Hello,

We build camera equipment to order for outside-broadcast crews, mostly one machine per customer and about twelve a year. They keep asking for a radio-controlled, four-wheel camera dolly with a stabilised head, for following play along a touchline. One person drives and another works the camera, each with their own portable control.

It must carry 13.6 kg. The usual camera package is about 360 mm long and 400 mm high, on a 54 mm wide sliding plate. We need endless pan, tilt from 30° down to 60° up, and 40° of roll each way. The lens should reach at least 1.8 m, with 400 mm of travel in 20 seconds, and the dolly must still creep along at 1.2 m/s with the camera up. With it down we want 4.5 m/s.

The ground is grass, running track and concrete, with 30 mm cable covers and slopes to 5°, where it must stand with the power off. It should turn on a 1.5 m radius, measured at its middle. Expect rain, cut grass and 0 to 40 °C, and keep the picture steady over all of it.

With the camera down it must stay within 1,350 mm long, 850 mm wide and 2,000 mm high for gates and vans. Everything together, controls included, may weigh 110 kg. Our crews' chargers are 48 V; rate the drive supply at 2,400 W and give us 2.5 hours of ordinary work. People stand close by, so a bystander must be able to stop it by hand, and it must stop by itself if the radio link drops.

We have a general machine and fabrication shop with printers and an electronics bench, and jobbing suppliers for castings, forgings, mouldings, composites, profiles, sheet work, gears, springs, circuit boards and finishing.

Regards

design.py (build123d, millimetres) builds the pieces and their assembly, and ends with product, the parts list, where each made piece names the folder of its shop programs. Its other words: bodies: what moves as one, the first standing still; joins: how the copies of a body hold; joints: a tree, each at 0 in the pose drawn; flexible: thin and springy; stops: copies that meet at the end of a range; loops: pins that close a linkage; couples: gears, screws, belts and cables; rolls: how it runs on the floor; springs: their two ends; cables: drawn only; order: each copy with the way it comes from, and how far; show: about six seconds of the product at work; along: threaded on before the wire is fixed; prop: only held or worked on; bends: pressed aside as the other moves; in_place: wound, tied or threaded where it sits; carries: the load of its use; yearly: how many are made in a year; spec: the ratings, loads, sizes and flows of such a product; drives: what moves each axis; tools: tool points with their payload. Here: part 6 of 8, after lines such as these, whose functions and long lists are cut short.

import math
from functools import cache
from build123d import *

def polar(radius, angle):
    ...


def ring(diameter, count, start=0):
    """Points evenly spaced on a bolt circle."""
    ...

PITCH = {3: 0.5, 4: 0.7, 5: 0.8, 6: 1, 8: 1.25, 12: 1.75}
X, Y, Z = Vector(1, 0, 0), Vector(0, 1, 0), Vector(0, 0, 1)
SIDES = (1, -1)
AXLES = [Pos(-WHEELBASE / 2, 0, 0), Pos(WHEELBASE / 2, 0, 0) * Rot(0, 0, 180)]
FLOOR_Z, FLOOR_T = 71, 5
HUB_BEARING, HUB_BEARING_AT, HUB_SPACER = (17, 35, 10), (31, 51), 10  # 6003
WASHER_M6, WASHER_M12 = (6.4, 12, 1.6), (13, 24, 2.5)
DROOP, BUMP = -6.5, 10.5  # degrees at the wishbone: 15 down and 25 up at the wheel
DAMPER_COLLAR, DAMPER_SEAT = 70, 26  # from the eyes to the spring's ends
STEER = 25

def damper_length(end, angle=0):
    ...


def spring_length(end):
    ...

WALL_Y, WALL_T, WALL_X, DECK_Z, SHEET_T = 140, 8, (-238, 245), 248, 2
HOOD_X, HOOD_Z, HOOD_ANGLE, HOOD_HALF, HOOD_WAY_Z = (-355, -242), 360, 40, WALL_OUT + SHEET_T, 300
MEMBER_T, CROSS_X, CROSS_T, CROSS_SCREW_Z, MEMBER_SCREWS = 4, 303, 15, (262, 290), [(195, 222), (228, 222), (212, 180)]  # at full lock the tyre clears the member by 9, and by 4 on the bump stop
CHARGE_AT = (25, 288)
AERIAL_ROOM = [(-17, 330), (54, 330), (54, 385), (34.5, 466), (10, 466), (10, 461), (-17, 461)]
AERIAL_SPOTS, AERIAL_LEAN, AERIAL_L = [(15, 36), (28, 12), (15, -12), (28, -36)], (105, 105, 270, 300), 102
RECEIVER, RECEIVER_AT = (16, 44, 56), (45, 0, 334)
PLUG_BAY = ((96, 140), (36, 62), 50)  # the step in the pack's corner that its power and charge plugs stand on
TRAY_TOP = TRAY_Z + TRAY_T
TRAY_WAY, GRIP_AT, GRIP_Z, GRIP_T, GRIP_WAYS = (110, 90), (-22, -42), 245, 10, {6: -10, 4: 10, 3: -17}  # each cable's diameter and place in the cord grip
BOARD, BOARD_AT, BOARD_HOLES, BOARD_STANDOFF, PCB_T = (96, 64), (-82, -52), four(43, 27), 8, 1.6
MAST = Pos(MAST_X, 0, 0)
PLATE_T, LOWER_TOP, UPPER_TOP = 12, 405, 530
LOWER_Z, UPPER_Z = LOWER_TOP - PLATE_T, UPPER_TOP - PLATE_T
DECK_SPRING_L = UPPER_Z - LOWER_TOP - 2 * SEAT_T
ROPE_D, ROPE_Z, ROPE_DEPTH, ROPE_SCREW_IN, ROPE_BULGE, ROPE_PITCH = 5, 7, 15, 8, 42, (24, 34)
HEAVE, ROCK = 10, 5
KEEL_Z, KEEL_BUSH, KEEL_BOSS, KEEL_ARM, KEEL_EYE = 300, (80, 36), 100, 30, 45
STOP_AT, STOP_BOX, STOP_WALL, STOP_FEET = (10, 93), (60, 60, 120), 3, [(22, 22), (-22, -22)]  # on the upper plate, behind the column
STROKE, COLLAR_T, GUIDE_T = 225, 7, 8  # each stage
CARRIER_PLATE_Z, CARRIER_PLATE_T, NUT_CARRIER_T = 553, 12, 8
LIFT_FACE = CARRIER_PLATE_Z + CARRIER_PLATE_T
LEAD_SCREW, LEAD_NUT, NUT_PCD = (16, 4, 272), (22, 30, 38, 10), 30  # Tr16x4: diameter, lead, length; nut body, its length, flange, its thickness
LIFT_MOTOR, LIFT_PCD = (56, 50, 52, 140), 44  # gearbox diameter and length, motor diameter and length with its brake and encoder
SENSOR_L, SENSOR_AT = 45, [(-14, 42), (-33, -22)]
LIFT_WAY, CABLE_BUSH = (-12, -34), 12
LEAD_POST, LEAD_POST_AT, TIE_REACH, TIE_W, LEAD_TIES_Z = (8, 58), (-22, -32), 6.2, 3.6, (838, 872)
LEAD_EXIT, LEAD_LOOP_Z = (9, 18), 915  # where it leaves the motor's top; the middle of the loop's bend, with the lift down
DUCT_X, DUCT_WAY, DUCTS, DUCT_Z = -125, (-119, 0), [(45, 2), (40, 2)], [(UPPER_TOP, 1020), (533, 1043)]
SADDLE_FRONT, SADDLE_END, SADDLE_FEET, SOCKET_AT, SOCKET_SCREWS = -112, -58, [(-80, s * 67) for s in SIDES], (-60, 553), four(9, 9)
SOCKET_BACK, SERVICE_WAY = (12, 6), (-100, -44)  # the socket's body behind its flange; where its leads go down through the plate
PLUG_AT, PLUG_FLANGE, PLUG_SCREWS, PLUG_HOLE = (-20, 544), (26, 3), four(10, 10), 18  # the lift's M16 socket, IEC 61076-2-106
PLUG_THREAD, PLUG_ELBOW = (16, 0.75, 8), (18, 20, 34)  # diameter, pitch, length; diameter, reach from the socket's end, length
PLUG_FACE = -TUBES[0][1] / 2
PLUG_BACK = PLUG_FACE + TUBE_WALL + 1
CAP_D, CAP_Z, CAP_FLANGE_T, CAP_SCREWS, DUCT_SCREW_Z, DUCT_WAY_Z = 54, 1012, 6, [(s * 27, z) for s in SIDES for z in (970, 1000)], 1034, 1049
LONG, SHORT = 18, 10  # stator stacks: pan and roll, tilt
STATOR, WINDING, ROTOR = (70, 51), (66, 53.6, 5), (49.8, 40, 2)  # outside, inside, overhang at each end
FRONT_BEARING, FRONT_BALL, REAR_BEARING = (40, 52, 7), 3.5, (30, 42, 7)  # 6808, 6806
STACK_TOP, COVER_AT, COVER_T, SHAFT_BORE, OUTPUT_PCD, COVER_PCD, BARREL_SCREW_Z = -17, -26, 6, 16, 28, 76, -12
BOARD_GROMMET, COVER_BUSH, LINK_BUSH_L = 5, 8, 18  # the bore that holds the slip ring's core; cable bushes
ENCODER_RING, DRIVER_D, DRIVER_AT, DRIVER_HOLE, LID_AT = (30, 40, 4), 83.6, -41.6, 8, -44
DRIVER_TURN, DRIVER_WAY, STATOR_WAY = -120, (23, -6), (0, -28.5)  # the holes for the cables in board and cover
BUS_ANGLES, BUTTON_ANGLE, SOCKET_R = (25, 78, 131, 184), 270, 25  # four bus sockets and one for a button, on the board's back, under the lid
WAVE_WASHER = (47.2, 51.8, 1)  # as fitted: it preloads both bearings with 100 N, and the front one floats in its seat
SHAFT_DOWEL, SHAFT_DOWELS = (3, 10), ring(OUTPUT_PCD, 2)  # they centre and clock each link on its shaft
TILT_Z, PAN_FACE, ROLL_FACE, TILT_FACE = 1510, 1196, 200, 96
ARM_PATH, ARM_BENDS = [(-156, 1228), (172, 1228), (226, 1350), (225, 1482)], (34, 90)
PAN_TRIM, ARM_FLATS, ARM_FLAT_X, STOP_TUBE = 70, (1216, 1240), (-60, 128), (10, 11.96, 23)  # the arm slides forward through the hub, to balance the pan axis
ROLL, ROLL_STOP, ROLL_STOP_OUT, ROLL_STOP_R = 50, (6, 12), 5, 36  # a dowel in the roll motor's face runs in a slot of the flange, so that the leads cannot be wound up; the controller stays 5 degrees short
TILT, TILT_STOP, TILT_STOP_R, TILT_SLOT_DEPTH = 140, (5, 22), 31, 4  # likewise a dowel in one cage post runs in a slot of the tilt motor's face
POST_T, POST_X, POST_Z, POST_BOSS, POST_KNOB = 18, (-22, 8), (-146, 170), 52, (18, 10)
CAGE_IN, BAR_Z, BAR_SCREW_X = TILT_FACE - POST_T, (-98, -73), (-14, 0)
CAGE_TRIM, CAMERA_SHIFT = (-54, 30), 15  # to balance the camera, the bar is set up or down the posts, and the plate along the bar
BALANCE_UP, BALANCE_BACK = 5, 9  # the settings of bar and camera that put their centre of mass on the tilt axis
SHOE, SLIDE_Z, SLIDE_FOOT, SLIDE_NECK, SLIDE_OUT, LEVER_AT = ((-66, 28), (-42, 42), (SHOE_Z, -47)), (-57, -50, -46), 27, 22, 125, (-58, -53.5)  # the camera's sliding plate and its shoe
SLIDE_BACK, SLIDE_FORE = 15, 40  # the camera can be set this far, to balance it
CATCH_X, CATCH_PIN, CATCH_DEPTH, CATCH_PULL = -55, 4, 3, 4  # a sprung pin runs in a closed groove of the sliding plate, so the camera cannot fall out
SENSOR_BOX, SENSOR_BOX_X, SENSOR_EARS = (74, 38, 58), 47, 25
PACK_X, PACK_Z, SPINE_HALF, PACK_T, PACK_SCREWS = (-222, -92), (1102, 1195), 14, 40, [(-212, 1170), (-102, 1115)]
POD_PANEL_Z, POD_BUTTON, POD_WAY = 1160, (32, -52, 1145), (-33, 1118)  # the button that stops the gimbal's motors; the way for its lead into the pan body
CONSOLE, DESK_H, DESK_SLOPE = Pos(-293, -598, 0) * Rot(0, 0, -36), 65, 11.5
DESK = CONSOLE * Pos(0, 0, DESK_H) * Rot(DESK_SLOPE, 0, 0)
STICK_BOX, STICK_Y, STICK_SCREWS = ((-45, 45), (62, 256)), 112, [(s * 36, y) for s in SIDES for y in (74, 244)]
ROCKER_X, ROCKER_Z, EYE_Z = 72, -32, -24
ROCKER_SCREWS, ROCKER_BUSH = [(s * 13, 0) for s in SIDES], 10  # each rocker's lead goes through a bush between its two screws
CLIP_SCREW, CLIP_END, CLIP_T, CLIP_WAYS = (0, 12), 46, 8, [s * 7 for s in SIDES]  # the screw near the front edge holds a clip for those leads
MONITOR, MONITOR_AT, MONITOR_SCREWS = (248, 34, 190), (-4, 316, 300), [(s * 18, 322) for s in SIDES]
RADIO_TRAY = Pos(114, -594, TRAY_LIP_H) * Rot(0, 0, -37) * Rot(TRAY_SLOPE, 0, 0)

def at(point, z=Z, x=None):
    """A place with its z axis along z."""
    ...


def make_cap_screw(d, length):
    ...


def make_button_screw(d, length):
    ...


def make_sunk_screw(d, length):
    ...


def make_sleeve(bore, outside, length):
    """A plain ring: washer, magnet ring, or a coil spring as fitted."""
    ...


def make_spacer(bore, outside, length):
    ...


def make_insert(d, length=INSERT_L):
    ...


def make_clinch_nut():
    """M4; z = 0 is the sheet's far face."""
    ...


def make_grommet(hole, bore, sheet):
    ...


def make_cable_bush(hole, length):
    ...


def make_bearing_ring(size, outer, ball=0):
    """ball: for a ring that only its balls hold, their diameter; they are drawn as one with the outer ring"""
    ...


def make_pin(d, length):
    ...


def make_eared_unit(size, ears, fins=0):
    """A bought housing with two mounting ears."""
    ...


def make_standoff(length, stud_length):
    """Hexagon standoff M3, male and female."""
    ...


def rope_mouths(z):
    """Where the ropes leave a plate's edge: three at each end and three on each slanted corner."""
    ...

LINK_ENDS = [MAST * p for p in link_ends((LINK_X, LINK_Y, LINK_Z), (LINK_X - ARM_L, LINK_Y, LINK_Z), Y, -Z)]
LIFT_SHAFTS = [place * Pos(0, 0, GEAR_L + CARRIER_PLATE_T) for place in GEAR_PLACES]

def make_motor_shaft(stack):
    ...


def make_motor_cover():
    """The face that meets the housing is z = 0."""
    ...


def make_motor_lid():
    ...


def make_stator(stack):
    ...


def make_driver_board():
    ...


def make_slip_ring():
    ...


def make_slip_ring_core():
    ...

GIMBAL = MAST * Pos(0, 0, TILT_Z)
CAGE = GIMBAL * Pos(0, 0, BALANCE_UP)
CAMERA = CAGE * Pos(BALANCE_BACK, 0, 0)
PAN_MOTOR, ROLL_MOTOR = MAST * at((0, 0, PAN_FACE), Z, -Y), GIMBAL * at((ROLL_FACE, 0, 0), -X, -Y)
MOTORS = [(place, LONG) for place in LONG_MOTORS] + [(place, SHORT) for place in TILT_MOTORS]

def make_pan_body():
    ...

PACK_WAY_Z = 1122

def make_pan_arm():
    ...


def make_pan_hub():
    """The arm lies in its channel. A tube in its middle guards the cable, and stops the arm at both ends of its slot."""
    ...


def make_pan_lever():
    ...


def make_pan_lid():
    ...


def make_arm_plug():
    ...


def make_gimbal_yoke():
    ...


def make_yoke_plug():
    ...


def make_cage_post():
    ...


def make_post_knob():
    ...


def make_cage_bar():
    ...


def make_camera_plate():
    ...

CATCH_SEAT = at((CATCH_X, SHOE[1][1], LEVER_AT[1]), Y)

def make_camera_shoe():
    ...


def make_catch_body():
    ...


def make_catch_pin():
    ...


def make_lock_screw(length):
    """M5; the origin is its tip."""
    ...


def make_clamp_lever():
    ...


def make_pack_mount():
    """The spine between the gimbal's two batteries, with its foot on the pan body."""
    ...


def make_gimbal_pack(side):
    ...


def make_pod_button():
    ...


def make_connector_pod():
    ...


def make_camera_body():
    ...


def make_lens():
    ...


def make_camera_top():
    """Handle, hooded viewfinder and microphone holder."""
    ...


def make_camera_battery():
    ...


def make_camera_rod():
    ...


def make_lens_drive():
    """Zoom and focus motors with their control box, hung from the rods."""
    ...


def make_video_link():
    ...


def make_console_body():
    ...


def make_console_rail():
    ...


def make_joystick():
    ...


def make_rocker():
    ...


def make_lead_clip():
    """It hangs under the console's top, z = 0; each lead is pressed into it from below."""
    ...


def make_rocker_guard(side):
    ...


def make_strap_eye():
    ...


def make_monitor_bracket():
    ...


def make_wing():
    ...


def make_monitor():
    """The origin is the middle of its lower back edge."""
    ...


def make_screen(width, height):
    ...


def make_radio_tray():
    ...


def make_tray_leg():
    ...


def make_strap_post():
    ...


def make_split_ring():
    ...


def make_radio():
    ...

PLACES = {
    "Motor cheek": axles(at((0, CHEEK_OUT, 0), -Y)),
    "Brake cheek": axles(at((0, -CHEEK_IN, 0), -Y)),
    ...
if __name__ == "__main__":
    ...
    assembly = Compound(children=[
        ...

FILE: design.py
        *[place * make_motor_shaft(SHORT) for place in PLACES["Short motor shaft"]],  # Short motor shaft
        *[place * make_stator(LONG) for place in PLACES["Long stator"]],  # Long stator
        *[place * make_sleeve(ROTOR[1], ROTOR[0], LONG + 2 * ROTOR[2]) for place in PLACES["Long rotor"]],  # Long rotor
        *[place * make_stator(SHORT) for place in PLACES["Short stator"]],  # Short stator
        *[place * make_sleeve(ROTOR[1], ROTOR[0], SHORT + 2 * ROTOR[2]) for place in PLACES["Short rotor"]],  # Short rotor
        *[place * make_bearing_ring(FRONT_BEARING, True, FRONT_BALL) for place in PLACES["Front bearing outer"]],  # Front bearing outer
        *[place * make_bearing_ring(FRONT_BEARING, False, FRONT_BALL) for place in PLACES["Front bearing inner"]],  # Front bearing inner
        *[place * make_sleeve(*WAVE_WASHER) for place in PLACES["Wave washer"]],  # Wave washer
        *[place * make_pin(*SHAFT_DOWEL) for place in PLACES["Shaft dowel"]],  # Shaft dowel
        *[place * make_bearing_ring(REAR_BEARING, True) for place in PLACES["Rear bearing outer"]],  # Rear bearing outer
        *[place * make_bearing_ring(REAR_BEARING, False) for place in PLACES["Rear bearing inner"]],  # Rear bearing inner
        *[place * make_motor_cover() for place in PLACES["Motor cover"]],  # Motor cover
        *[place * make_sleeve(*ENCODER_RING) for place in PLACES["Encoder ring"]],  # Encoder ring
        *[place * make_standoff(BOARD_STANDOFF, 12) for place in PLACES["Driver standoff"]],  # Driver standoff
        *[place * make_driver_board() for place in PLACES["Driver board"]],  # Driver board
        *[place * make_button_screw(3, 6) for place in PLACES["Pan board screw"]],  # Pan board screw
        *[place * make_motor_lid() for place in PLACES["Motor lid"]],  # Motor lid
        *[place * make_button_screw(3, 10) for place in PLACES["Motor lid screw"]],  # Motor lid screw
        *[place * make_button_screw(4, 10) for place in PLACES["Barrel screw"]],  # Barrel screw
        *[place * make_button_screw(4, 14) for place in PLACES["Pan body screw"]],  # Pan body screw
        *[place * make_slip_ring() for place in PLACES["Slip ring"]],  # Slip ring
        *[place * make_slip_ring_core() for place in PLACES["Slip ring core"]],  # Slip ring core
        *[place * make_grommet(DRIVER_HOLE, BOARD_GROMMET, PCB_T) for place in PLACES["Board grommet"]],  # Board grommet
        *[place * make_cable_bush(COVER_BUSH, COVER_T + 3) for place in PLACES["Cover bush"]],  # Cover bush
        *[place * make_cable_bush(CABLE_BUSH, LINK_BUSH_L) for place in PLACES["Link bush"]],  # Link bush
        *[place * make_pan_body() for place in PLACES["Pan body"]],  # Pan body
        *[place * make_cap_screw(5, 18) for place in PLACES["Pan foot screw"]],  # Pan foot screw
        *[place * make_pack_mount() for place in PLACES["Pack mount"]],  # Pack mount
        *[place * make_button_screw(4, 14) for place in PLACES["Mount screw"]],  # Mount screw
        *[place * make_insert(4) for place in PLACES["Pack insert"]],  # Pack insert
        *[place * make_gimbal_pack(1) for place in PLACES["Right gimbal battery"]],  # Right gimbal battery
        *[place * make_gimbal_pack(-1) for place in PLACES["Left gimbal battery"]],  # Left gimbal battery
        *[place * make_cap_screw(4, 45) for place in PLACES["Pack screw"]],  # Pack screw
        *[place * make_connector_pod() for place in PLACES["Connector pod"]],  # Connector pod
        *[place * make_pod_button() for place in PLACES["Pod button"]],  # Pod button
        *[place * make_pan_arm() for place in PLACES["Pan arm"]],  # Pan arm
        *[place * make_pan_hub() for place in PLACES["Pan hub"]],  # Pan hub
        *[place * make_spacer(*STOP_TUBE) for place in PLACES["Stop tube"]],  # Stop tube
        *[place * make_cap_screw(5, 18) for place in PLACES["Pan arm screw"]],  # Pan arm screw
        *[place * make_pan_lid() for place in PLACES["Pan lid"]],  # Pan lid
        *[place * make_sunk_screw(5, 16) for place in PLACES["Pan lid screw"]],  # Pan lid screw
        *[place * make_pan_lever() for place in PLACES["Pan lever"]],  # Pan lever
        *[place * make_arm_plug() for place in PLACES["Arm plug"]],  # Arm plug
        *[place * make_gimbal_yoke() for place in PLACES["Gimbal yoke"]],  # Gimbal yoke
        *[place * make_cap_screw(5, 20) for place in PLACES["Yoke screw"]],  # Yoke screw
        *[place * make_yoke_plug() for place in PLACES["Yoke plug"]],  # Yoke plug
        *[place * make_cage_post() for place in PLACES["Cage post"]],  # Cage post
        *[place * make_button_screw(5, 30) for place in PLACES["Cage post screw"]],  # Cage post screw
        *[place * make_post_knob() for place in PLACES["Post knob"]],  # Post knob
        *[place * make_cage_bar() for place in PLACES["Cage bar"]],  # Cage bar
        *[place * make_button_screw(5, 30) for place in PLACES["Cage bar screw"]],  # Cage bar screw
        *[place * make_camera_plate() for place in PLACES["Camera plate"]],  # Camera plate
        *[place * make_cap_screw(6, 35) for place in PLACES["Camera plate screw"]],  # Camera plate screw
        *[place * make_sleeve(*WASHER_M6) for place in PLACES["Plate washer"]],  # Plate washer
        *[place * make_eared_unit(SENSOR_BOX, SENSOR_EARS) for place in PLACES["Inertial sensor"]],  # Inertial sensor
        *[place * make_button_screw(4, 12) for place in PLACES["Sensor screw"]],  # Sensor screw
        *[place * make_camera_shoe() for place in PLACES["Camera shoe"]],  # Camera shoe
        *[place * make_button_screw(4, 16) for place in PLACES["Shoe screw"]],  # Shoe screw
        *[place * make_clamp_lever() for place in PLACES["Clamp lever"]],  # Clamp lever
        *[place * make_catch_body() for place in PLACES["Camera catch"]],  # Camera catch
        *[place * make_catch_pin() for place in PLACES["Catch pin"]],  # Catch pin
        *[place * make_lock_screw(20) for place in PLACES["Tilt lock"]],  # Tilt lock
        *[place * make_lock_screw(12) for place in PLACES["Roll lock"]],  # Roll lock
        *[place * make_pin(*ROLL_STOP) for place in PLACES["Roll stop"]],  # Roll stop
        *[place * make_pin(*TILT_STOP) for place in PLACES["Tilt stop"]],  # Tilt stop
        *[place * make_camera_body() for place in PLACES["Camera body"]],  # Camera body
        *[place * make_lens() for place in PLACES["Lens"]],  # Lens
        *[place * make_camera_top() for place in PLACES["Camera top"]],  # Camera top
        *[place * make_camera_battery() for place in PLACES["Camera battery"]],  # Camera battery
        *[place * make_camera_rod() for place in PLACES["Camera rod"]],  # Camera rod
        *[place * make_lens_drive() for place in PLACES["Lens drive"]],  # Lens drive
        *[place * make_video_link() for place in PLACES["Video link"]],  # Video link
        *[place * make_console_body() for place in PLACES["Console body"]],  # Console body
        *[place * make_console_rail() for place in PLACES["Console rail"]],  # Console rail
        *[place * make_button_screw(4, 10) for place in PLACES["Rail screw"]],  # Rail screw
        *[place * make_clinch_nut() for place in PLACES["Rail nut"]],  # Rail nut
        *[place * make_joystick() for place in PLACES["Joystick"]],  # Joystick
        *[place * make_button_screw(4, 8) for place in PLACES["Console screw"]],  # Console screw
        *[place * make_rocker() for place in PLACES["Rocker"]],  # Rocker
        *[place * make_cable_bush(ROCKER_BUSH, SHEET_T) for place in PLACES["Rocker bush"]],  # Rocker bush
        *[place * make_lead_clip() for place in PLACES["Lead clip"]],  # Lead clip
        *[place * make_button_screw(4, 10) for place in PLACES["Lead clip screw"]],  # Lead clip screw
        *[place * make_rocker_guard(-1) for place in PLACES["Left rocker guard"]],  # Left rocker guard
        *[place * make_rocker_guard(1) for place in PLACES["Right rocker guard"]],  # Right rocker guard
        *[place * make_strap_eye() for place in PLACES["Strap eye"]],  # Strap eye
        *[place * make_monitor_bracket() for place in PLACES["Monitor bracket"]],  # Monitor bracket
        *[place * make_insert(4) for place in PLACES["Bracket insert"]],  # Bracket insert
        *[place * make_wing() for place in PLACES["Wing"]],  # Wing
        *[place * make_button_screw(4, 10) for place in PLACES["Wing screw"]],  # Wing screw
        *[place * make_monitor() for place in PLACES["Monitor"]],  # Monitor
        *[place * make_screen(197, 121) for place in PLACES["Monitor screen"]],  # Monitor screen
        *[place * make_button_screw(4, 16) for place in PLACES["Monitor screw"]],  # Monitor screw
        *[place * make_radio_tray() for place in PLACES["Radio tray"]],  # Radio tray
        *[place * make_tray_leg() for place in PLACES["Tray leg"]],  # Tray leg
        *[place * make_insert(4) for place in PLACES["Leg insert"]],  # Leg insert
        *[place * make_button_screw(4, 8) for place in PLACES["Radio tray screw"]],  # Radio tray screw
        *[place * make_strap_post() for place in PLACES["Strap post"]],  # Strap post
        *[place * make_split_ring() for place in PLACES["Strap ring"]],  # Strap ring
        *[place * make_radio() for place in PLACES["Radio"]],  # Radio
        *[place * make_screen(109, 73) for place in PLACES["Radio screen"]],  # Radio screen
        *[place * make_sleeve(58, 70, 2) for place in PLACES["Stick ring"]],  # Stick ring
    ])


def copies(name, k=0, of=1):
    """The names of a piece's copies, or the k-th share of them."""
    each = len(PLACES[name]) // of
    return [f"{name}-{k * each + i + 1}" for i in range(each)]


def share(k, of, *names):
    return [copy for name in names for copy in copies(name, k, of)]


def every(*names):
    return share(0, 1, *names)


def place_of(copy):
    name, _, number = copy.rpartition("-")
    return PLACES[name][int(number) - 1]


def point(place, *local):
    return [round(v, 4) for v in (place * Pos(*local)).position]


def way(place, local=Z):
    return [round(v, 6) for v in (place * Pos(local)).position - place.position]


def pairs(first, second, kind):
    """Each copy of the first piece, joined to its copy of the second."""
    a, b = (copies(v) if isinstance(v, str) else v for v in (first, second))
    return [[copy, b[k * len(b) // len(a)], kind] for k, copy in enumerate(a)]


def put(what, side=Z, travel=40):
    """Steps that bring copies in from their own side; those that come the same way share a step."""
    steps = {}
    for copy in copies(what) if isinstance(what, str) else what:
        steps.setdefault(tuple(way(place_of(copy), side)), []).append(copy)
    return [{"put": names, "from": list(direction), "travel": travel} for direction, names in steps.items()]


def put_unit(parts, side=Z, travel=40, of=1):
    """Steps that bring in bought units, each with all its parts, from the first part's own side."""
    units = [share(k, of, *parts) for k in range(of)]
    return [{"put": unit, "from": way(place_of(unit[0]), side), "travel": travel} for unit in units]


def group(name, steps, direction, travel):
    return [{"group": name, "steps": steps}, {"put": ["@" + name], "from": list(direction), "travel": travel}]


def thread(d, depth, places, male=False):
    """Threads that run depth deep under each place."""
    return [{"male": male, "d": d, "pitch": PITCH[d], "from": point(p, 0, 0, 0), "to": point(p, 0, 0, -depth)} for p in places]


def joint(name, kind, parent, place, axis=Z, **more):
    """The joint that carries the body of the same name."""
    return {"name": name, "type": kind, "on": parent, "moves": name, "at": point(place, 0, 0, 0), "axis": way(place, axis), **more}


BODIES, JOINTS, LOOPS, COUPLES, STOPS, SPRINGS, DRIVES = {"chassis": []}, [], [], [], [], [], []

ENDS = ("front", "rear")
WHEELS = ("front right", "front left", "rear left", "rear right")
RIDE_HEIGHT = {f"{corner} suspension": 0 for corner in WHEELS}
for k, end in enumerate(ENDS):
    n = k + 1
    BODIES |= {
        f"{end} steering": share(k, 2, "Servo output", "Steering horn", "Horn screw") + [c for name in ("Tie rod ball", "Tie rod spacer", "Tie rod bolt") for c in copies(name, k, 2)[::2]],
        f"{end} drive": share(k, 2, "Differential case", "Differential bearing inner"),
        f"{end} layshaft": share(k, 2, "Layshaft", "Layshaft bearing inner", "Layshaft key", "Large pulley", "Small pulley"),
        f"{end} motor": share(k, 2, "Drive motor rotor", "Motor pulley", "Pulley set screw", "Motor key", "Brake rotor"),
        f"{end} motor idler": [f"Motor idler-{n}"],
        f"{end} axle idler": [f"Axle idler-{n}"],
    }
    JOINTS += [
        joint(f"{end} steering", "hinge", "chassis", PLACES["Servo output"][k], range=[-STEER, STEER]),
        *({**joint(f"{end} {name}", "hinge", "chassis", PLACES[piece][k]), "axis": [0, -1, 0]}
          for name, piece in (("drive", "Differential case"), ("layshaft", "Layshaft"), ("motor", "Drive motor rotor"), ("motor idler", "Motor idler"), ("axle idler", "Axle idler"))),
    ]
    COUPLES += [
        {"follows": f"{end} layshaft", "drive": f"{end} drive", "between": [f"Small pulley-{n}", f"Differential case-{n}"], "belt": f"Axle belt-{n}"},
        {"follows": f"{end} motor", "drive": f"{end} layshaft", "between": [f"Motor pulley-{n}", f"Large pulley-{n}"], "belt": f"Motor belt-{n}"},
        {"follows": f"{end} axle idler", "drive": f"{end} drive", "between": [f"Axle idler-{n}", f"Differential case-{n}"], "belt": f"Axle belt-{n}", "crossed": True},
        {"follows": f"{end} motor idler", "drive": f"{end} layshaft", "between": [f"Motor idler-{n}", f"Large pulley-{n}"], "belt": f"Motor belt-{n}", "crossed": True},
    ]
    DRIVES += [
        {"joint": f"{end} drive", "by": [f"Drive motor stator-{n}", f"Drive motor rotor-{n}"], "rated": 15, "peak": 30, "speed": 2120, "brake": True},
        {"joint": f"{end} steering", "by": [f"Steering servo-{n}", f"Servo output-{n}"], "rated": 20, "peak": 30, "speed": 90},
    ]

for k, corner in enumerate(WHEELS):
    end, side = divmod(k, 2)
    first, second = (lambda name: copies(name, k, 4)[0]), (lambda name: copies(name, k, 4)[-1])
    damper, rod, spring = (f"{ENDS[end].title()} {name}-{side + 1}" for name in ("damper", "damper rod", "spring"))
    top, bushes = place_of(damper), copies("Wishbone bush", k, 4)
    BODIES |= {
        f"{corner} suspension": [first("Lower wishbone"), *bushes[:2], first("Lower joint ring"), second("Damper sleeve"), first("Damper foot screw")],
        f"{corner} upper arm": [first("Upper wishbone"), *bushes[2:], first("Ball joint eye"), first("Ball joint nut")],
        f"{corner} upright": share(k, 4, "Upright", "Ball joint ball", "Lower joint ball", "Ball joint spacer", "Kingpin bolt", "Steering arm", "Steering arm screw", "Wheel bearing outer", "Outer bearing spacer", "Bearing circlip")
        + [second("Tie rod ball"), second("Tie rod spacer"), second("Tie rod bolt")],
        f"{corner} wheel": share(k, 4, "Stub axle", "Wheel bearing inner", "Inner bearing spacer", "Hub key", "Hub", "Hub washer", "Hub nut", "Rim", "Tyre", "Tyre valve", "Wheel screw") + [second("Shaft yoke"), second("Yoke pin")],
        f"{corner} tie rod": share(k, 4, "Tie rod", "Tie rod eye", "Tie rod nut"),
        f"{corner} damper": [damper, spring],
        f"{corner} damper rod": [rod, first("Spring cup")],
        f"{corner} output": [first("Differential output"), first("Shaft yoke"), first("Yoke pin")],
        f"{corner} inner cross": [first("Shaft cross")],
        f"{corner} half-shaft": [first("Half-shaft")],
        f"{corner} outer cross": [second("Shaft cross")],
    }
    hub, inner = PLACES["Upright"][k], PLACES["Half-shaft"][k]
    JOINTS += [
        joint(f"{corner} suspension", "hinge", "chassis", PLACES["Lower wishbone"][k], X, range=[DROOP, BUMP]),
        joint(f"{corner} upper arm", "hinge", "chassis", PLACES["Upper wishbone"][k], SIDES[side] * X, range=[DROOP, BUMP]),
        joint(f"{corner} upright", "ball", f"{corner} suspension", place_of(first("Lower joint ring"))),
        joint(f"{corner} tie rod", "ball", f"{ENDS[end]} steering", place_of(first("Tie rod eye"))),
        joint(f"{corner} damper", "hinge", "chassis", top, X),
        joint(f"{corner} damper rod", "slide", f"{corner} damper", top, range=[round(damper_length(end) - damper_length(end, a), 2) for a in (DROOP, BUMP)]),
        {**joint(f"{corner} output", "hinge", "chassis", inner), "axis": [0, -1, 0]},
        joint(f"{corner} inner cross", "hinge", f"{corner} output", inner, X),
        joint(f"{corner} half-shaft", "hinge", f"{corner} inner cross", inner, Y),
        joint(f"{corner} outer cross", "hinge", f"{corner} half-shaft", hub, Y),
        {**joint(f"{corner} stub yoke", "hinge", f"{corner} outer cross", hub, X), "moves": f"{corner} wheel"},  # the wheel's two bearings close this chain
    ]
    LOOPS += [
        {"between": [f"{corner} upper arm", f"{corner} upright"], "type": "ball", "at": point(place_of(first("Ball joint eye")), 0, 0, 0), "axis": [0, 0, 1]},
        {"between": [f"{corner} tie rod", f"{corner} upright"], "type": "ball", "at": point(place_of(second("Tie rod eye")), 0, 0, 0), "axis": [0, 0, 1]},
        {"between": [f"{corner} damper rod", f"{corner} suspension"], "at": point(top, 0, 0, -damper_length(end)), "axis": [1, 0, 0]},
        *({"between": [f"{corner} upright", f"{corner} wheel"], "at": point(hub, 0, 0, z + HUB_BEARING[2] / 2), "axis": [0, 1, 0]} for z in HUB_BEARING_AT),
    ]
    COUPLES += [{"follows": f"{corner} output", "drive": f"{ENDS[end]} drive", "ratio": 1, "between": [first("Differential output"), f"Differential case-{end + 1}"], "unit": True}]
    STOPS += [{"joint": f"{corner} {arm}", "at": angle, "between": [rod, damper]} for arm in ("suspension", "upper arm") for angle in (DROOP, BUMP)]
    SPRINGS += [{"copy": spring, "from": [f"{corner} damper", point(top, 0, 0, -DAMPER_COLLAR)], "to": [f"{corner} damper rod", point(top, 0, 0, -DAMPER_COLLAR - spring_length(end))]}]


def wishbone_steps(k):
    """Each wishbone takes its bushes on the bench, and then goes between the pivot plates."""
    steps = []
    for i, name in enumerate(("Lower wishbone", "Upper wishbone")):
        arm = copies(name)[k]
        ball = [] if i else put_unit(["Lower joint ring", "Lower joint ball"], -Z, 20, 4)[k:k + 1]
        steps += group(f"{WHEELS[k]} {name.lower()}", [{"put": [arm]}, *put(copies("Wishbone bush", 2 * k + i, 8), travel=15), *ball], way(place_of(arm), Y), 40)
    return steps


def link_steps(name, k, of):
    """A link is screwed together on the bench."""
    return [{"put": copies(name, k, of)}, *put(copies(f"{name} nut", k, of), -Z, 20), *(step for i in (0, 1) for step in put_unit([f"{name} eye", f"{name} ball"], Y, 20, 2 * of)[2 * k + i:][:1])]


def damper_steps(k):
    end, side = divmod(k, 2)
    damper, rod, spring = (f"{ENDS[end].title()} {name}-{side + 1}" for name in ("damper", "damper rod", "spring"))
    return group(f"{WHEELS[k]} coil-over", [{"put": [damper, rod]}, *put([spring], travel=180), *put(copies("Spring cup", k, 4), X)], way(AXLES[end], -X), 40)


def glide_steps(name, k, side, travel):
    """The pads of one collar or guide, each with its shim laid in first."""
    return [step for pad, shim in zip(copies(f"{name} glide", k, 2), copies(f"{name} shim", k, 2))
            for step in group(f"shimmed {pad.lower()}", [{"put": [pad]}, *put([shim], travel=10)], way(place_of(pad), side), travel)]


BODIES |= {
    "isolator rock": every("Guide ball", "Guide sleeve", "Sleeve circlip", "Slide bush"),
    "isolator link": every("Link", "Link eye", "Link nut"),
    "isolator heave": every("Upper plate", "Upper seat screw", "Guide post", "Guide post screw", "Heave buffer", "Stop washer", "Stop washer screw", "Link hanger", "Link hanger screw", "Outer tube", "Outer collar", "Tube foot screw",
                            "Fixed nut", "Nut rod", "Nut plate", "Rod foot screw", "Rod head screw", "End sensor", "Sensor nut", "Lead post", "Lead post screw", "Cable tie",
                            "Column socket", "Column socket screw", "Column plug", "Service cable bush", "Outer duct", "Clamp saddle", "Clamp strap", "Red arm", "Arm strip",
                            "Clamp insert", "Clamp screw", "Clamp foot screw", "Red arm insert", "Red arm screw", "Service socket", "Socket screw", "Stop box", "Stop box insert", "Stop box screw", "Stop cable bush", "Stop button")
    + share(1, 2, "Spring seat", "Rope screw", "Link ball", "Link spacer", "Link bolt") + share(0, 2, "Collar screw", "Lift nut screw", "Switch ring", "Collar glide", "Collar shim") + copies("Lift cable bush")[:2],
    "lift": every("Middle tube", "Middle collar", "Middle guide", "Screw carrier", "Lift motor", "Lift motor screw", "Lift bearing outer") + share(1, 2, "Collar screw", "Collar glide", "Collar shim") + share(0, 2, "Stage screw", "Guide glide", "Guide shim")
    + copies("Lift cable bush")[2:],
    "hanging screw": ["Hanging screw-1", "Lift bearing inner-1", "Screw gear-1", "Gear pin-1"],
    "lift motor": ["Lift motor shaft-1", "Motor gear-1", "Gear set screw-1"],
    "standing screw": ["Standing screw-1", "Lift bearing inner-2", "Screw gear-2", "Gear pin-2"],
    "upper lift": every("Inner tube", "Inner guide", "Nut carrier", "Rising nut", "Inner duct", "Head sleeve", "Tube nut", "Head cable bush", "Sleeve screw", "Head plate", "Head plate screw",
                        "Duct cap", "Duct cap screw", "Duct insert", "Duct screw")
    + share(1, 2, "Stage screw", "Lift nut screw", "Guide glide", "Guide shim"),
}
JOINTS += [
    joint("isolator rock", "ball", "chassis", PLACES["Guide ball"][0], range={"tilt": [-ROCK, ROCK], "lean": [-ROCK, ROCK]}),
    joint("isolator heave", "slide", "isolator rock", PLACES["Guide ball"][0], range=[-HEAVE, HEAVE]),
    joint("isolator link", "ball", "chassis", LINK_ENDS[0]),
    joint("lift", "slide", "isolator heave", PLACES["Middle tube"][0], range=[0, STROKE]),
    *(joint(name, "hinge", "lift", place) for name, place in zip(("hanging screw", "lift motor", "standing screw"), LIFT_SHAFTS)),
    joint("upper lift", "slide", "lift", PLACES["Inner tube"][0], range=[0, STROKE]),
]
LOOPS += [{"between": ["isolator link", "isolator heave"], "type": "ball", "at": point(LINK_ENDS[1], 0, 0, 0), "axis": [0, 0, 1]}]
COUPLES += [
    {"follows": "hanging screw", "drive": "lift", "ratio": 360 / LEAD_SCREW[1], "between": ["Hanging screw-1", "Fixed nut-1"], "unit": True},
    {"follows": "lift motor", "drive": "hanging screw", "ratio": -1, "between": ["Motor gear-1", "Screw gear-1"]},
    {"follows": "standing screw", "drive": "lift motor", "ratio": -1, "between": ["Screw gear-2", "Motor gear-1"]},
    {"follows": "upper lift", "drive": "standing screw", "ratio": LEAD_SCREW[1] / 360, "between": ["Rising nut-1", "Standing screw-1"], "left": True},
]

STOPS += [{"joint": "isolator heave", "at": s * HEAVE, "between": [buffer, "Guide sleeve-1"]} for s, buffer in zip((-1, 1), copies("Heave buffer"))]
SPRINGS += [{"copy": copy, "from": ["chassis", point(place_of(copy), 0, 0, 0)], "to": ["isolator heave", point(place_of(copy), 0, 0, DECK_SPRING_L)]} for copy in copies("Isolator spring")]
# Both stages move together, so the head goes twice as fast as this joint, with half its force. The peak is at the driver's limit of 3.2 A.
DRIVES += [{"joint": "lift", "by": ["Lift motor-1", "Lift motor shaft-1"], "rated": 880, "peak": 1200, "speed": 15, "brake": True}]

CAMERA_KIT = "cinema camera kit with zoom lens, viewfinder, battery, rods, lens motors and video transmitter"
CAMERA_PARTS = ("Camera body", "Lens", "Camera top", "Camera battery", "Camera rod", "Lens drive", "Video link")


def motor_part(name, k):
    """A part that comes in two lengths, in gimbal motor k."""
    return f"{'Long' if k < 2 else 'Short'} {name}-{k % 2 + 1}"


def motor_fixed(k):
    return [motor_part("motor housing", k), motor_part("stator", k), *share(k, 4, "Wave washer", "Front bearing outer", "Rear bearing outer", "Motor cover", "Cover bush", "Driver standoff", "Driver board")]


def motor_turning(k):
    return [motor_part("motor shaft", k), motor_part("rotor", k), *share(k, 4, "Front bearing inner", "Rear bearing inner", "Encoder ring", "Shaft dowel")]


def motor_steps(k):
    """Everything goes into the housing from behind."""
    back = way(MOTORS[k][0], -Z)
    parts = [copies("Wave washer", k, 4), share(k, 4, "Front bearing outer", "Front bearing inner"), [motor_part("motor shaft", k)], [motor_part("stator", k), motor_part("rotor", k)], share(k, 4, "Rear bearing outer", "Rear bearing inner"),
             *(copies(name, k, 4) for name in ("Motor cover", "Cover bush", "Encoder ring", "Driver standoff")), *([every("Slip ring", "Slip ring core")] if k == 0 else [])]
    return [{"put": [motor_part("motor housing", k)]}, *({"put": names, "from": back, "travel": 70} for names in parts), *put(copies("Shaft dowel", k, 4), travel=10)]


def lidded_motor_steps(k):
    return [*group(f"gimbal motor {k + 1}", motor_steps(k), way(MOTORS[k][0]), 60), *put(copies("Barrel screw", k - 1, 3), travel=15),
            *put(copies("Driver board", k, 4), -Z), *put(copies("Motor lid", k - 1, 3), -Z), *put(copies("Motor lid screw", k - 1, 3))]


BODIES["upper lift"] += motor_fixed(0) + every("Pan board screw", "Pan body screw", "Slip ring core", "Board grommet", "Pan body", "Pan foot screw", "Pack mount", "Mount screw", "Pack insert", "Right gimbal battery", "Left gimbal battery",
                                               "Pack screw", "Connector pod", "Pod button")
BODIES |= {
    "pan": motor_turning(0) + every("Slip ring", "Pan hub", "Stop tube", "Pan arm screw", "Pan lid", "Pan lid screw", "Pan lever"),
    "pan trim": motor_fixed(1) + every("Pan arm", "Arm plug", "Roll stop") + share(0, 3, "Motor lid", "Motor lid screw", "Barrel screw"),
    "roll axis": motor_turning(1) + motor_fixed(2) + motor_fixed(3) + every("Gimbal yoke", "Yoke screw", "Yoke plug", "Roll lock") + ["Link bush-1"]
    + [c for k in (1, 2) for c in share(k, 3, "Motor lid", "Motor lid screw", "Barrel screw")],
    "tilt": motor_turning(2) + motor_turning(3) + every("Cage post", "Cage post screw", "Post knob", "Tilt lock", "Tilt stop") + copies("Link bush")[1:],
    "cage height": every("Cage bar", "Cage bar screw"),
    "camera shift": every("Camera plate", "Camera plate screw", "Plate washer", "Inertial sensor", "Sensor screw", "Camera shoe", "Shoe screw", "Clamp lever", "Camera catch"),
    "camera catch": every("Catch pin"),
    "camera slide": every(*CAMERA_PARTS),
}
CAMERA_OUT = {"camera catch": CATCH_PULL, "camera slide": 3 * SLIDE_OUT}
CAGE_TRAVEL = [trim - BALANCE_UP for trim in CAGE_TRIM]
JOINTS += [
    joint("pan", "hinge", "upper lift", PAN_MOTOR),
    joint("pan trim", "slide", "pan", MAST * Pos(0, 0, ARM_PATH[0][1]), -X, range=[0, PAN_TRIM], holds_by=["Pan lid-1", "Pan arm-1"]),
    joint("roll axis", "hinge", "pan trim", ROLL_MOTOR, range=[-ROLL, ROLL]),
    joint("tilt", "hinge", "roll axis", GIMBAL, Y, range=[-TILT, TILT], after=CAMERA_OUT),
    joint("cage height", "slide", "tilt", CAGE * Pos(sum(POST_X) / 2, 0, sum(BAR_Z) / 2), range=CAGE_TRAVEL, holds_by=["Cage bar screw-1", "Cage post-1"]),
    joint("camera shift", "slide", "cage height", CAGE * Pos(sum(POST_X) / 2, 0, BAR_Z[1]), Y, range=[-CAMERA_SHIFT, CAMERA_SHIFT], holds_by=["Camera plate-1", "Cage bar-1"]),
    joint("camera catch", "slide", "camera shift", CAGE * CATCH_SEAT, range=[0, CATCH_PULL], holds_by=["Camera catch-1", "Catch pin-1"]),
    joint("camera slide", "slide", "camera shift", CAGE * Pos(0, 0, SLIDE_Z[0]), -X, range=[BALANCE_BACK - SLIDE_BACK, 3 * SLIDE_OUT], comes_out=True, holds_by=["Clamp lever-1", "Camera body-1"], after={"camera catch": CATCH_PULL}),
]
STOPS += [{"joint": name, "at": end, "between": pair} for name, ends, pair in (
    ("pan trim", (0, PAN_TRIM), ["Pan arm-1", "Stop tube-1"]), ("roll axis", (-ROLL, ROLL), ["Gimbal yoke-1", "Roll stop-1"]),
    ("tilt", (-TILT, TILT), ["Short motor housing-1", "Tilt stop-1"]), ("cage height", CAGE_TRAVEL, ["Cage bar screw-1", "Cage post-1"]),
    ("camera shift", (-CAMERA_SHIFT, CAMERA_SHIFT), ["Camera plate screw-1", "Cage bar-1"]), ("camera catch", (0, CATCH_PULL), ["Catch pin-1", "Camera catch-1"])) for end in ends]
DRIVES += [
    {"joint": "pan", "by": ["Long stator-1", "Long rotor-1"], "rated": 1.25, "peak": 3.5, "speed": 400},
    {"joint": "roll axis", "by": ["Long stator-2", "Long rotor-2"], "rated": 1.25, "peak": 3.5, "speed": 400},
    {"joint": "tilt", "by": ["Short stator-1", "Short rotor-1"], "rated": 1.5, "peak": 4.2, "speed": 400},
]

BODIES |= {
    "console": every("Console body", "Console rail", "Rail screw", "Rail nut", "Joystick", "Console screw", "Rocker", "Rocker bush", "Lead clip", "Lead clip screw", "Left rocker guard", "Right rocker guard", "Strap eye",
                     "Monitor bracket", "Bracket insert", "Wing", "Wing screw", "Monitor", "Monitor screen", "Monitor screw"),
    "radio": every("Radio tray", "Tray leg", "Leg insert", "Radio tray screw", "Strap post", "Strap ring", "Radio", "Radio screen", "Stick ring"),
}
JOINTS += [joint(name, "slide", "chassis", Pos(place.position), -Y, range=[0, 250], loose=True) for name, place in (("console", CONSOLE), ("radio", RADIO_TRAY))]

def cable(d, *legs, finish="black rubber", ends=(None, None)):
    """A cable along legs (body, frame, points); it heads from the point before each toward the one after it."""
    stops = [(body, (frame * Pos(p)).position) for body, frame, points in legs for p in points]
    headings = [stops[min(k + 1, len(stops) - 1)][1] - stops[max(k - 1, 0)][1] for k in range(len(stops))]
    headings[0], headings[-1] = (given or found for given, found in zip(ends, (headings[0], headings[-1])))
    return {"d": d, "finish": finish, "through": [[body, [round(v, 2) for v in p], [round(v, 4) for v in Vector(h).normalized()]] for (body, p), h in zip(stops, headings)]}


def lead(d, *points, finish="black rubber"):
    """A cable within the chassis."""
    return cable(d, ("chassis", Location(), points), finish=finish)


def coil(x, radius, z0, z1, turns, start=0):
    """The curled length of a cable that follows the lift."""
    return [Vector(*polar(radius, start + 90 * k), z0 + (z1 - z0) * k / (4 * turns)) + X * x for k in range(4 * turns + 1)]


def arch(a, b, z):
    """Half a circle that stands on a and b at height z."""
    middle, half = (Vector(a) + Vector(b)) / 2 + Z * z, (Vector(a) - Vector(b)) / 2
    return [middle + half * along + Z * half.length * rise for along, rise in ring(2, 8)[:5]]


def rope(low, high):
    # A steel rope of the isolator, bowed out between the plates and clamped by a set screw at each end. It is listed with the cables
    out, middle = Vector(way(low)), (high.position - low.position) / 2
    stops = [("chassis", low.position - out * ROPE_DEPTH, out), ("chassis", low.position, out), ("chassis", low.position + middle + out * ROPE_BULGE, Z),
             ("isolator heave", high.position, -out), ("isolator heave", high.position - out * ROPE_DEPTH, -out)]
    return {"d": ROPE_D, "finish": "stainless steel", "through": [[body, [round(v, 2) for v in p], [round(v, 4) for v in heading]] for body, p, heading in stops]}


def socket(x, y, rise=10):
    """The top of a plug on the vehicle board."""
    return BOARD_AT[0] + x, BOARD_AT[1] + y, TRAY_TOP + BOARD_STANDOFF + PCB_T + rise


def gripped(d):
    """A cable's way up through the cord grip."""
    return [(GRIP_AT[0], GRIP_AT[1] + GRIP_WAYS[d], z) for z in (GRIP_Z - 4, GRIP_Z + GRIP_T / 2, GRIP_Z + GRIP_T + 4)]


def serviced(side):
    """One of the two leads that come up through the plate to the back of the service socket."""
    (x, y), (across, up) = SERVICE_WAY, SOCKET_AT
    return [(x, y + 2.2 * side, UPPER_Z - 4), (x, y + 2.2 * side, UPPER_TOP), (x + 1, y - 3 + 2.2 * side, up - 10 + 2 * side), (x, across + 7 + side, up - 3 + 3 * side), (SADDLE_FRONT + SOCKET_BACK[1], across, up + 2.5 * side)]


def driver(k, *points):
    """A cable's leg over the board of gimbal motor k."""
    return ("upper lift", "pan trim", "roll axis", "roll axis")[k], PLACES["Driver board"][k], points


def plugged(angle):
    """A cable's end in a socket on the back of a driver board."""
    return [(*polar(SOCKET_R - 12, angle), -3.5), (*polar(SOCKET_R - 3, angle), -2.2)]


BUS = [plugged(angle) for angle in BUS_ANGLES]
INWARD = [(35, 20, 5.4), (29, 6, 5.6), (*DRIVER_WAY, 2.5), (DRIVER_WAY[0] - 1, DRIVER_WAY[1], -2.5), (12, -4, -4), *BUS[0]]  # from the hollow arm through the board, clear of all that turns
# Plugs on the vehicle board, about its middle
PLUGS = {"supply": (-40, 8), "front servo": (-40, -11), "front brake": (-30, -25), "receiver": (-14, -25), "stop": (3, -25), "rear brake": (16, -25), "rear servo": (30, -25),
         "lift": (40, -6), "mast": (40, 13), "controllers": (24, 25), "contactor": (8, 25)}
RED, TIED = "red rubber", (LEAD_POST_AT[0] + TIE_REACH, LEAD_POST_AT[1])
CABLES = [rope(MAST * low, MAST * high) for low, high in zip(rope_mouths(LOWER_Z + ROPE_Z), rope_mouths(UPPER_Z + ROPE_Z))]
CABLES += [
    # Battery to the drives
    lead(6, (106, 50, FLOOR_Z + PLUG_BAY[2]), (106, 52, 150), (100, 74, 160), (88, 96, 124), (94, 112, 98), (104, 106, 136), (106, 90, 176), (106, 88, 199), (104, 62, 205), (110, 38, 200), (113, 22, 198), finish=RED),
    lead(6, (124, -8, 209), (126, -4, 222), (134, 14, 232), (144, 38, 228), (144, 54, 218), (136, 62, 214), finish=RED),
    lead(6, (114, 62, 226), (92, 70, 226), (74, 98, 222), (54, 98, 216), (40, 86, 214), finish=RED),
    lead(6, (4, 80, 222), (-16, 84, 250), (-52, 76, 272), (-78, 60, 262), (-81, 36, 232), (-70, 25, 212), finish=RED),
    lead(6, (30, 55, 214), (34, 32, 212), (36, 10, 208), finish=RED),
    lead(6, (118, 50, FLOOR_Z + PLUG_BAY[2]), (118, 52, 150), (116, 72, 158), (112, 84, 120), (114, 106, 94), (117, 104, 136), (114, 91, 176), (112, 95, 200), (92, 98, 208), (84, 60, 206), (74, 30, 204), (70, 10, 204)),
    lead(6, (22, 10, 208), (20, 34, 216), (2, 56, 244), (-30, 66, 268), (-66, 60, 262), (-78, 44, 236), (-70, 36, 216)),
    lead(8, (-62, -3, 204), (-70, -14, 211), (-92, -16, 220), (-120, -10, 222), (-139, 2, 216), (-144, 22, 205), (-148, 37, 200), (-165, 42, 199)),
    lead(8, (82, -32, 202), (104, -40, 197), (136, -42, 197), (165, -42, 199)),
    # The charge leads go to the same bay, with a loop beside the pack that pays out as it is lowered
    *(lead(4, (CROSS_X - 13, CHARGE_AT[0] + d, CHARGE_AT[1] - 8), (284 + d, 42, 272), (264 + d, 80, 264), (256 + d, 100, 236), (246 + d, 104, 190), (232 + d, 108, 140), (204 + d, 106 + d, 96), (172, 100 + d, 86),
           (148 + d, 98, 104), (140 + d, 90, 138), (135 + d, 80, 158), (132 + d, 64, 163), (131 + d, 52, 150), (131 + d, 50, FLOOR_Z + PLUG_BAY[2]), finish=colour) for d, colour in ((3, RED), (-3, "black rubber"))),
    # 24 V and signals
    lead(4, (116, 68, 238), (90, 110, 236), (30, 118, 220), (4, 108, 202), (-8, 100, 200), finish=RED),
    lead(4, (-32, 80, 200), (-50, 84, 201), (-76, 90, 202), (-92, 88, 200), (-94, 80, 200), finish=RED),
    lead(4, (-70, 44, 202), (-76, 46, 203), (-82, 48, 202)),
    lead(4, (-128, 10, 202), (-131, -6, 214), (-133, -24, 222), (-128, -38, 223), socket(*PLUGS["supply"])),
    lead(5, socket(*PLUGS["front servo"]), (-130, -58, 221), (-145, -42, 218), (-148, -16, 204), (-148.3, -12, 184), (-149, -12, 158), (-166, -8, 120), (-190, 0, 104)),
    lead(5, socket(*PLUGS["rear servo"]), (-48, -84, 222), (-34, -87, 221), (10, -62, 206), (80, -56, 196), (134, -30, 196), (148.3, -14, 184), (149, -12, 158), (166, -8, 120), (190, 0, 104)),
    lead(4, socket(*PLUGS["front brake"]), (-117, -72, 220), (-128, -68, 216), (-137, -61, 204), (-146, -58, 199), (-153, -58, 199)),
    lead(4, socket(*PLUGS["rear brake"]), (-58, -72, 228), (-38, -70, 227), (0, -58, 216), (84, -52, 204), (98, -10, 216), (120, 24, 216), (130, 44, 201), (143, 56, 199), (153, 57, 199)),
    lead(3, socket(*PLUGS["contactor"]), (-76, -20, 224), (-77, 20, 222), (-72, 56, 212), (-40, 60, 204), (-8, 60, 201), (4, 62, 200)),
    lead(3, socket(*PLUGS["controllers"]), (-52, -24, 220), (-40, -14, 216), (-34, -3, 208)),
    lead(3, (-14, -3, 204), (-8, -16, 204), (12, -22, 204)),
    lead(3, socket(*PLUGS["receiver"]), (-108, -84, 224), (-140, -90, 227), (-190, -96, 232), (-246, -86, 238), (-290, -46, 280), (-326, -6, 298), *((x, 0, HOOD_WAY_Z) for x in (-343, -354, -365)), (-380, 0, 304), (-393, 0, 320), (-392, 0, 340), (-381, 0, 350)),
    *(cable(1.5, ("chassis", AXLES[0], [(RECEIVER_AT[0] - 3, y / 2, AERIAL_ROOM[0][1] + RECEIVER[2]), (x + 4, 0.8 * y, 430), (x, y, 466)])) for x, y in AERIAL_SPOTS),
    # Over the isolator, with slack, to the stop button, the lift and the gimbal
    cable(3, ("chassis", Location(), [socket(*PLUGS["stop"]), (-68, -68, 222), (-34, -63, 226), *gripped(3), (-4, -60, 276), (36, -24, 282), (46, 0, 304), (32, 46, 356), (8, 62, 400)]),
          ("isolator heave", MAST, [(36, 68, 436), (26, 98, 470), (*STOP_AT, UPPER_Z - 6), (*STOP_AT, UPPER_TOP + 6), (*STOP_AT, UPPER_TOP + STOP_BOX[2] - 45)])),
    cable(6, ("chassis", Location(), [socket(*PLUGS["lift"]), (-36, -57, 222), *gripped(6), (-11, -60, KEEL_Z), (2, -58, 350), (10, -52, 400)]),
          ("isolator heave", MAST, [(26, -40, 446), (14, -106, 468), (20, -144, 500), (34, -140, 534), (44, -112, 548), (34, -92, 545),
                                    (PLUG_AT[0] + PLUG_ELBOW[2], PLUG_FACE - PLUG_FLANGE[1] - PLUG_THREAD[2] - PLUG_ELBOW[1], PLUG_AT[1])])),
    # The lift motor's lead is made for drag chains. Its loop is 285 long from the upper tie, and needs 210 at most; it bends at seven diameters
    cable(4, ("isolator heave", MAST, [(PLUG_AT[0], PLUG_BACK, PLUG_AT[1] + 1), (-17, -44, 544), (-14.4, -35.4, 551), (-13.8, -33.2, 562), (-13.8, -33.2, 572), (-13.8, -33, 790), (-14, -32.6, 820), *((*TIED, z + TIE_W / 2) for z in LEAD_TIES_Z)]),
          ("lift", MAST, [*arch(TIED, LEAD_EXIT, LEAD_LOOP_Z), (*LEAD_EXIT, LEAD_TIES_Z[1]), (*LEAD_EXIT, LIFT_FACE + LIFT_MOTOR[1] + LIFT_MOTOR[3])])),
    cable(3, ("isolator heave", MAST, [(*SENSOR_AT[0], CARRIER_PLATE_Z - 1 - SENSOR_L), (-20, 42, 494), (-42, 16, 494), (-38, -22, 496), (-16, -34, 504), (*LIFT_WAY, 517), (*LIFT_WAY, 529), (-15, -41, 538), (PLUG_AT[0], PLUG_BACK, PLUG_AT[1] - 4)])),
    cable(3, ("isolator heave", MAST, [(*SENSOR_AT[1], LIFT_FACE + STROKE + 1 + SENSOR_L), (-31, -22, 850), (-22, -24, 859), (-12, -27.5, 853), (-9.5, -34, 836), (-10, -35, 790), (-10.2, -35, 572), (-10.2, -35, 562), (-10.6, -36.4, 551),
                                       (-13, -44, 544), (PLUG_AT[0] + 4, PLUG_BACK, PLUG_AT[1])])),
    cable(4, ("chassis", Location(), [socket(*PLUGS["mast"]), (-36, -37, 222), *gripped(4), (-44, -36, 272), (-78, -34, 286), (-92, -4, 318), (-97, 36, 360), (-100, 50, 400)]),
          ("isolator heave", MAST, [(-78, 30, 440), (-80, -10, 462), (-95, -38, 490), *serviced(-1)])),
    cable(4, ("isolator heave", MAST, [*serviced(1)[::-1], (-103, -35, 500), (-110, -20, 493), (-117, -5, 500), (*DUCT_WAY, UPPER_Z - 4), (*DUCT_WAY, UPPER_TOP + 4), *coil(DUCT_X, 12, 560, 980, 12)]),
          ("upper lift", MAST, [(DUCT_X - 4, 0, 1026), (-104, 0, DUCT_WAY_Z), (-70, 0, DUCT_WAY_Z), (-24, 0, 1042), (0, 0, 1066)]), driver(0, (-4, 6, -42), (-4, 6, -16), *BUS[2])),
    # Gimbal. Each lead has a socket of its own; its crimped contacts are drawn through the bores, and then clicked into their plug.
    *(cable(3.5, ("upper lift", MAST, [(-122, s * SPINE_HALF, PACK_WAY_Z), (-121, s * 7, PACK_WAY_Z), (-118, s * 2.3, PACK_WAY_Z), (-110, s * 1.9, PACK_WAY_Z), (-56, s * 1.9, PACK_WAY_Z), (-28, s * 1.9, PACK_WAY_Z), (-12, s * 6, PACK_WAY_Z - 2)]), driver(0, *end)) for s, end in zip(SIDES, BUS)),
    cable(2, ("upper lift", MAST, [(POD_BUTTON[0], -44, POD_BUTTON[2]), (POD_BUTTON[0], -42, 1134), (POD_BUTTON[0], -38, POD_WAY[1] + 2), *((*polar(r, POD_WAY[0]), POD_WAY[1]) for r in (38, 26))]), driver(0, *plugged(BUTTON_ANGLE))),
    *(cable(3, driver(k, (*STATOR_WAY, STACK_TOP - WINDING[2] - DRIVER_AT), (*STATOR_WAY, 8), (9, -29, 5), (12, -24, 5.5), (4, -23, 5), (*STATOR_WAY, PCB_T + 1))) for k in range(4)),
    cable(4, driver(0, (0, 0, -1.4), (-1, 0, -9), (-8, 0, -9), *BUS[3])),
    cable(4, ("pan", MAST, [(0, 0, PAN_FACE + DRIVER_AT - LONG + 35.6), (0, 0, 1208), (0, 0, 1220)]),
          ("pan trim", MAST, [(14, 0, 1229), (44, 9, 1228), (80, -9, 1228), (112, 6, 1228), (140, 0, 1228), (180, 0, 1248), (218, 0, 1332), (229, 0, 1410), (238, 0, 1446), (249, 0, 1462)]), driver(1, *INWARD)),
    *(cable(3.5, driver(1, *BUS[2 + k][::-1], (-3, s * 2, -3), (0, s * 1.9, 1), (0, s * 2, 16)),
            ("roll axis", GIMBAL, [(194, s * 2, 0), (185, s * 13, 0), (185, s * 44, 0), (186, s * 94, 0), (174, s * 126, 0), (146, s * 138, 0), (60, s * 141.5, 0)]), driver(2 + k, *INWARD)) for k, s in enumerate(SIDES)),
    # Behind each post a loop of 240 lets the bar and the plate go to the ends of their slots, where they need 190
    *(cable(2.5, driver(2 + k, *BUS[3][::-1], (-3, 0, -3), (0, 0, 1), (0, 0, 16)), ("tilt", GIMBAL, [(0, s * 81, 0), (3, s * 75, 0), (10, s * 73.7, -0.5), (32, s * 76, -4), (64, s * 80, -24)]),
            ("camera shift", CAGE, [(80, s * 78, -66), (76, s * 72, -112), (66, s * 52, -132), (62, s * 34, -114), (SENSOR_BOX_X + 14, s * SENSOR_BOX[1] / 2, -104)])) for k, s in enumerate(SIDES)),
    # Camera package
    cable(5, ("camera slide", CAMERA, [(-178, 44, 160), (-214, 62, 156), (-222, 62, 124), (-186, 50, 106), (-120, 36, 108), (-86, 32, 106), (-70, 30, 96)])),
    *(cable(5, ("camera slide", CAMERA, [(30, -14, z), (70, -32, z - 12), (104, -56, z - 52), (x, -58, 20), (x - 14, -52, -52)]), ("camera shift", CAGE, [(102, -22, -90), (84, -8, -104 + z - 120)])) for x, z in ((122, 128), (110, 112))),
    cable(5, ("camera slide", CAMERA, [(-80, -16, -176), (-46, -22, -172)]), ("camera shift", CAGE, [(0, -22, -156), (26, -8, BAR_Z[1] - SENSOR_BOX[2])])),
    # Console
    *(cable(3, ("console", DESK, [(s * ROCKER_X, -2 * SHEET_T, ROCKER_Z), (s * ROCKER_X, 3, ROCKER_Z), (s * 62, 13, -29), (s * 26, 14, -14), (s * 11, 19, -9), *((x, y, 2.5 - CLIP_T - SHEET_T) for y in (CLIP_END - 16, CLIP_END - 10, CLIP_END, CLIP_END + 6)),
                                  (x, 68, -17), (x, STICK_Y - 23, -24)])) for s, x in zip(SIDES, CLIP_WAYS)),
    cable(4, ("console", CONSOLE, [(70, 300, MONITOR_AT[2]), (104, 312, 274), (128, 330, 220), (116, 348, 130), (60, 346, 84)]), ("console", DESK, [(20, 300, -30), (0, STICK_Y + 24, -24)])),
]

product = {
    "name": "Remote camera dolly",
    "yearly": 12,
    "pieces": {
        "Motor cheek": {"folder": "motor_cheek", "material": "aluminium 6061-T6", "finish": "black anodised"},
        "Brake cheek": {"folder": "brake_cheek", "material": "aluminium 6061-T6", "finish": "black anodised"},
        "Differential case": {"bought": "sealed bevel differential gearbox with 60-tooth 5 mm pulley for a 25 mm belt, slotted outputs, 60 N m", "finish": "steel", "material": "steel and aluminium", "grams": 780},
        "Differential output": {"bought": "sealed bevel differential gearbox with 60-tooth 5 mm pulley for a 25 mm belt, slotted outputs, 60 N m", "finish": "steel", "material": "hardened steel", "grams": 70},
        "Differential bearing outer": {"bought": "BEARING 6804"},
        "Differential bearing inner": {"bought": "BEARING 6804"},
        "Layshaft": {"folder": "layshaft", "material": "stainless steel 303", "finish": "stainless steel"},
        "Layshaft bearing outer": {"bought": "BEARING 6001"},
        "Layshaft bearing inner": {"bought": "BEARING 6001"},
        "Layshaft key": {"bought": "parallel key DIN6885 A 4 x 4 x 16, steel C45", "finish": "steel", "material": "steel C45", "grams": 2},
        "Large pulley": {"bought": "timing pulley GT3 5 mm, 60 teeth, 15 mm belt, no flanges, bore 12, keyway", "finish": "aluminium", "material": "aluminium", "grams": 310},
        "Small pulley": {"bought": "timing pulley GT3 5 mm, 20 teeth, 25 mm belt, bore 12, keyway", "finish": "steel", "material": "steel", "grams": 130},
        "Motor pulley": {"bought": "timing pulley GT3 5 mm, 20 teeth, 15 mm belt, bore 10, keyway", "finish": "aluminium", "material": "aluminium", "grams": 42, "threads": thread(4, 6.5, [at((0, 11.5, -14), Y)])},
        "Pulley set screw": {"bought": "ISO4026 M4x6"},
        "Motor belt": {"bought": "timing belt GT3 round-tooth 5 mm, 15 wide, glass cord, endless, 555 long, 111 teeth", "finish": "black rubber", "material": "rubber", "grams": 28, "flexible": True},
        "Axle belt": {"bought": "timing belt GT3 round-tooth 5 mm, 25 wide, glass cord, endless, 405 long, 81 teeth", "finish": "black rubber", "material": "rubber", "grams": 34, "flexible": True},
        "Motor idler axle": {"bought": "smooth belt idler 30 x 17 on two sealed ball bearings, axle tapped M8", "finish": "steel", "material": "steel", "grams": 22, "threads": thread(8, 15, [at((0, 0, 0), -Z)])},
        "Motor idler": {"bought": "smooth belt idler 30 x 17 on two sealed ball bearings, axle tapped M8", "finish": "steel", "material": "steel", "grams": 45},
        "Axle idler axle": {"bought": "smooth belt idler 30 x 27 on two sealed ball bearings, axle tapped M8", "finish": "steel", "material": "steel", "grams": 35, "threads": thread(8, 15, [at((0, 0, 0), -Z)])},
        "Axle idler": {"bought": "smooth belt idler 30 x 27 on two sealed ball bearings, axle tapped M8", "finish": "steel", "material": "steel", "grams": 70},
        "Idler screw": {"bought": "ISO7380 M8x20", "finish": "blackened steel"},
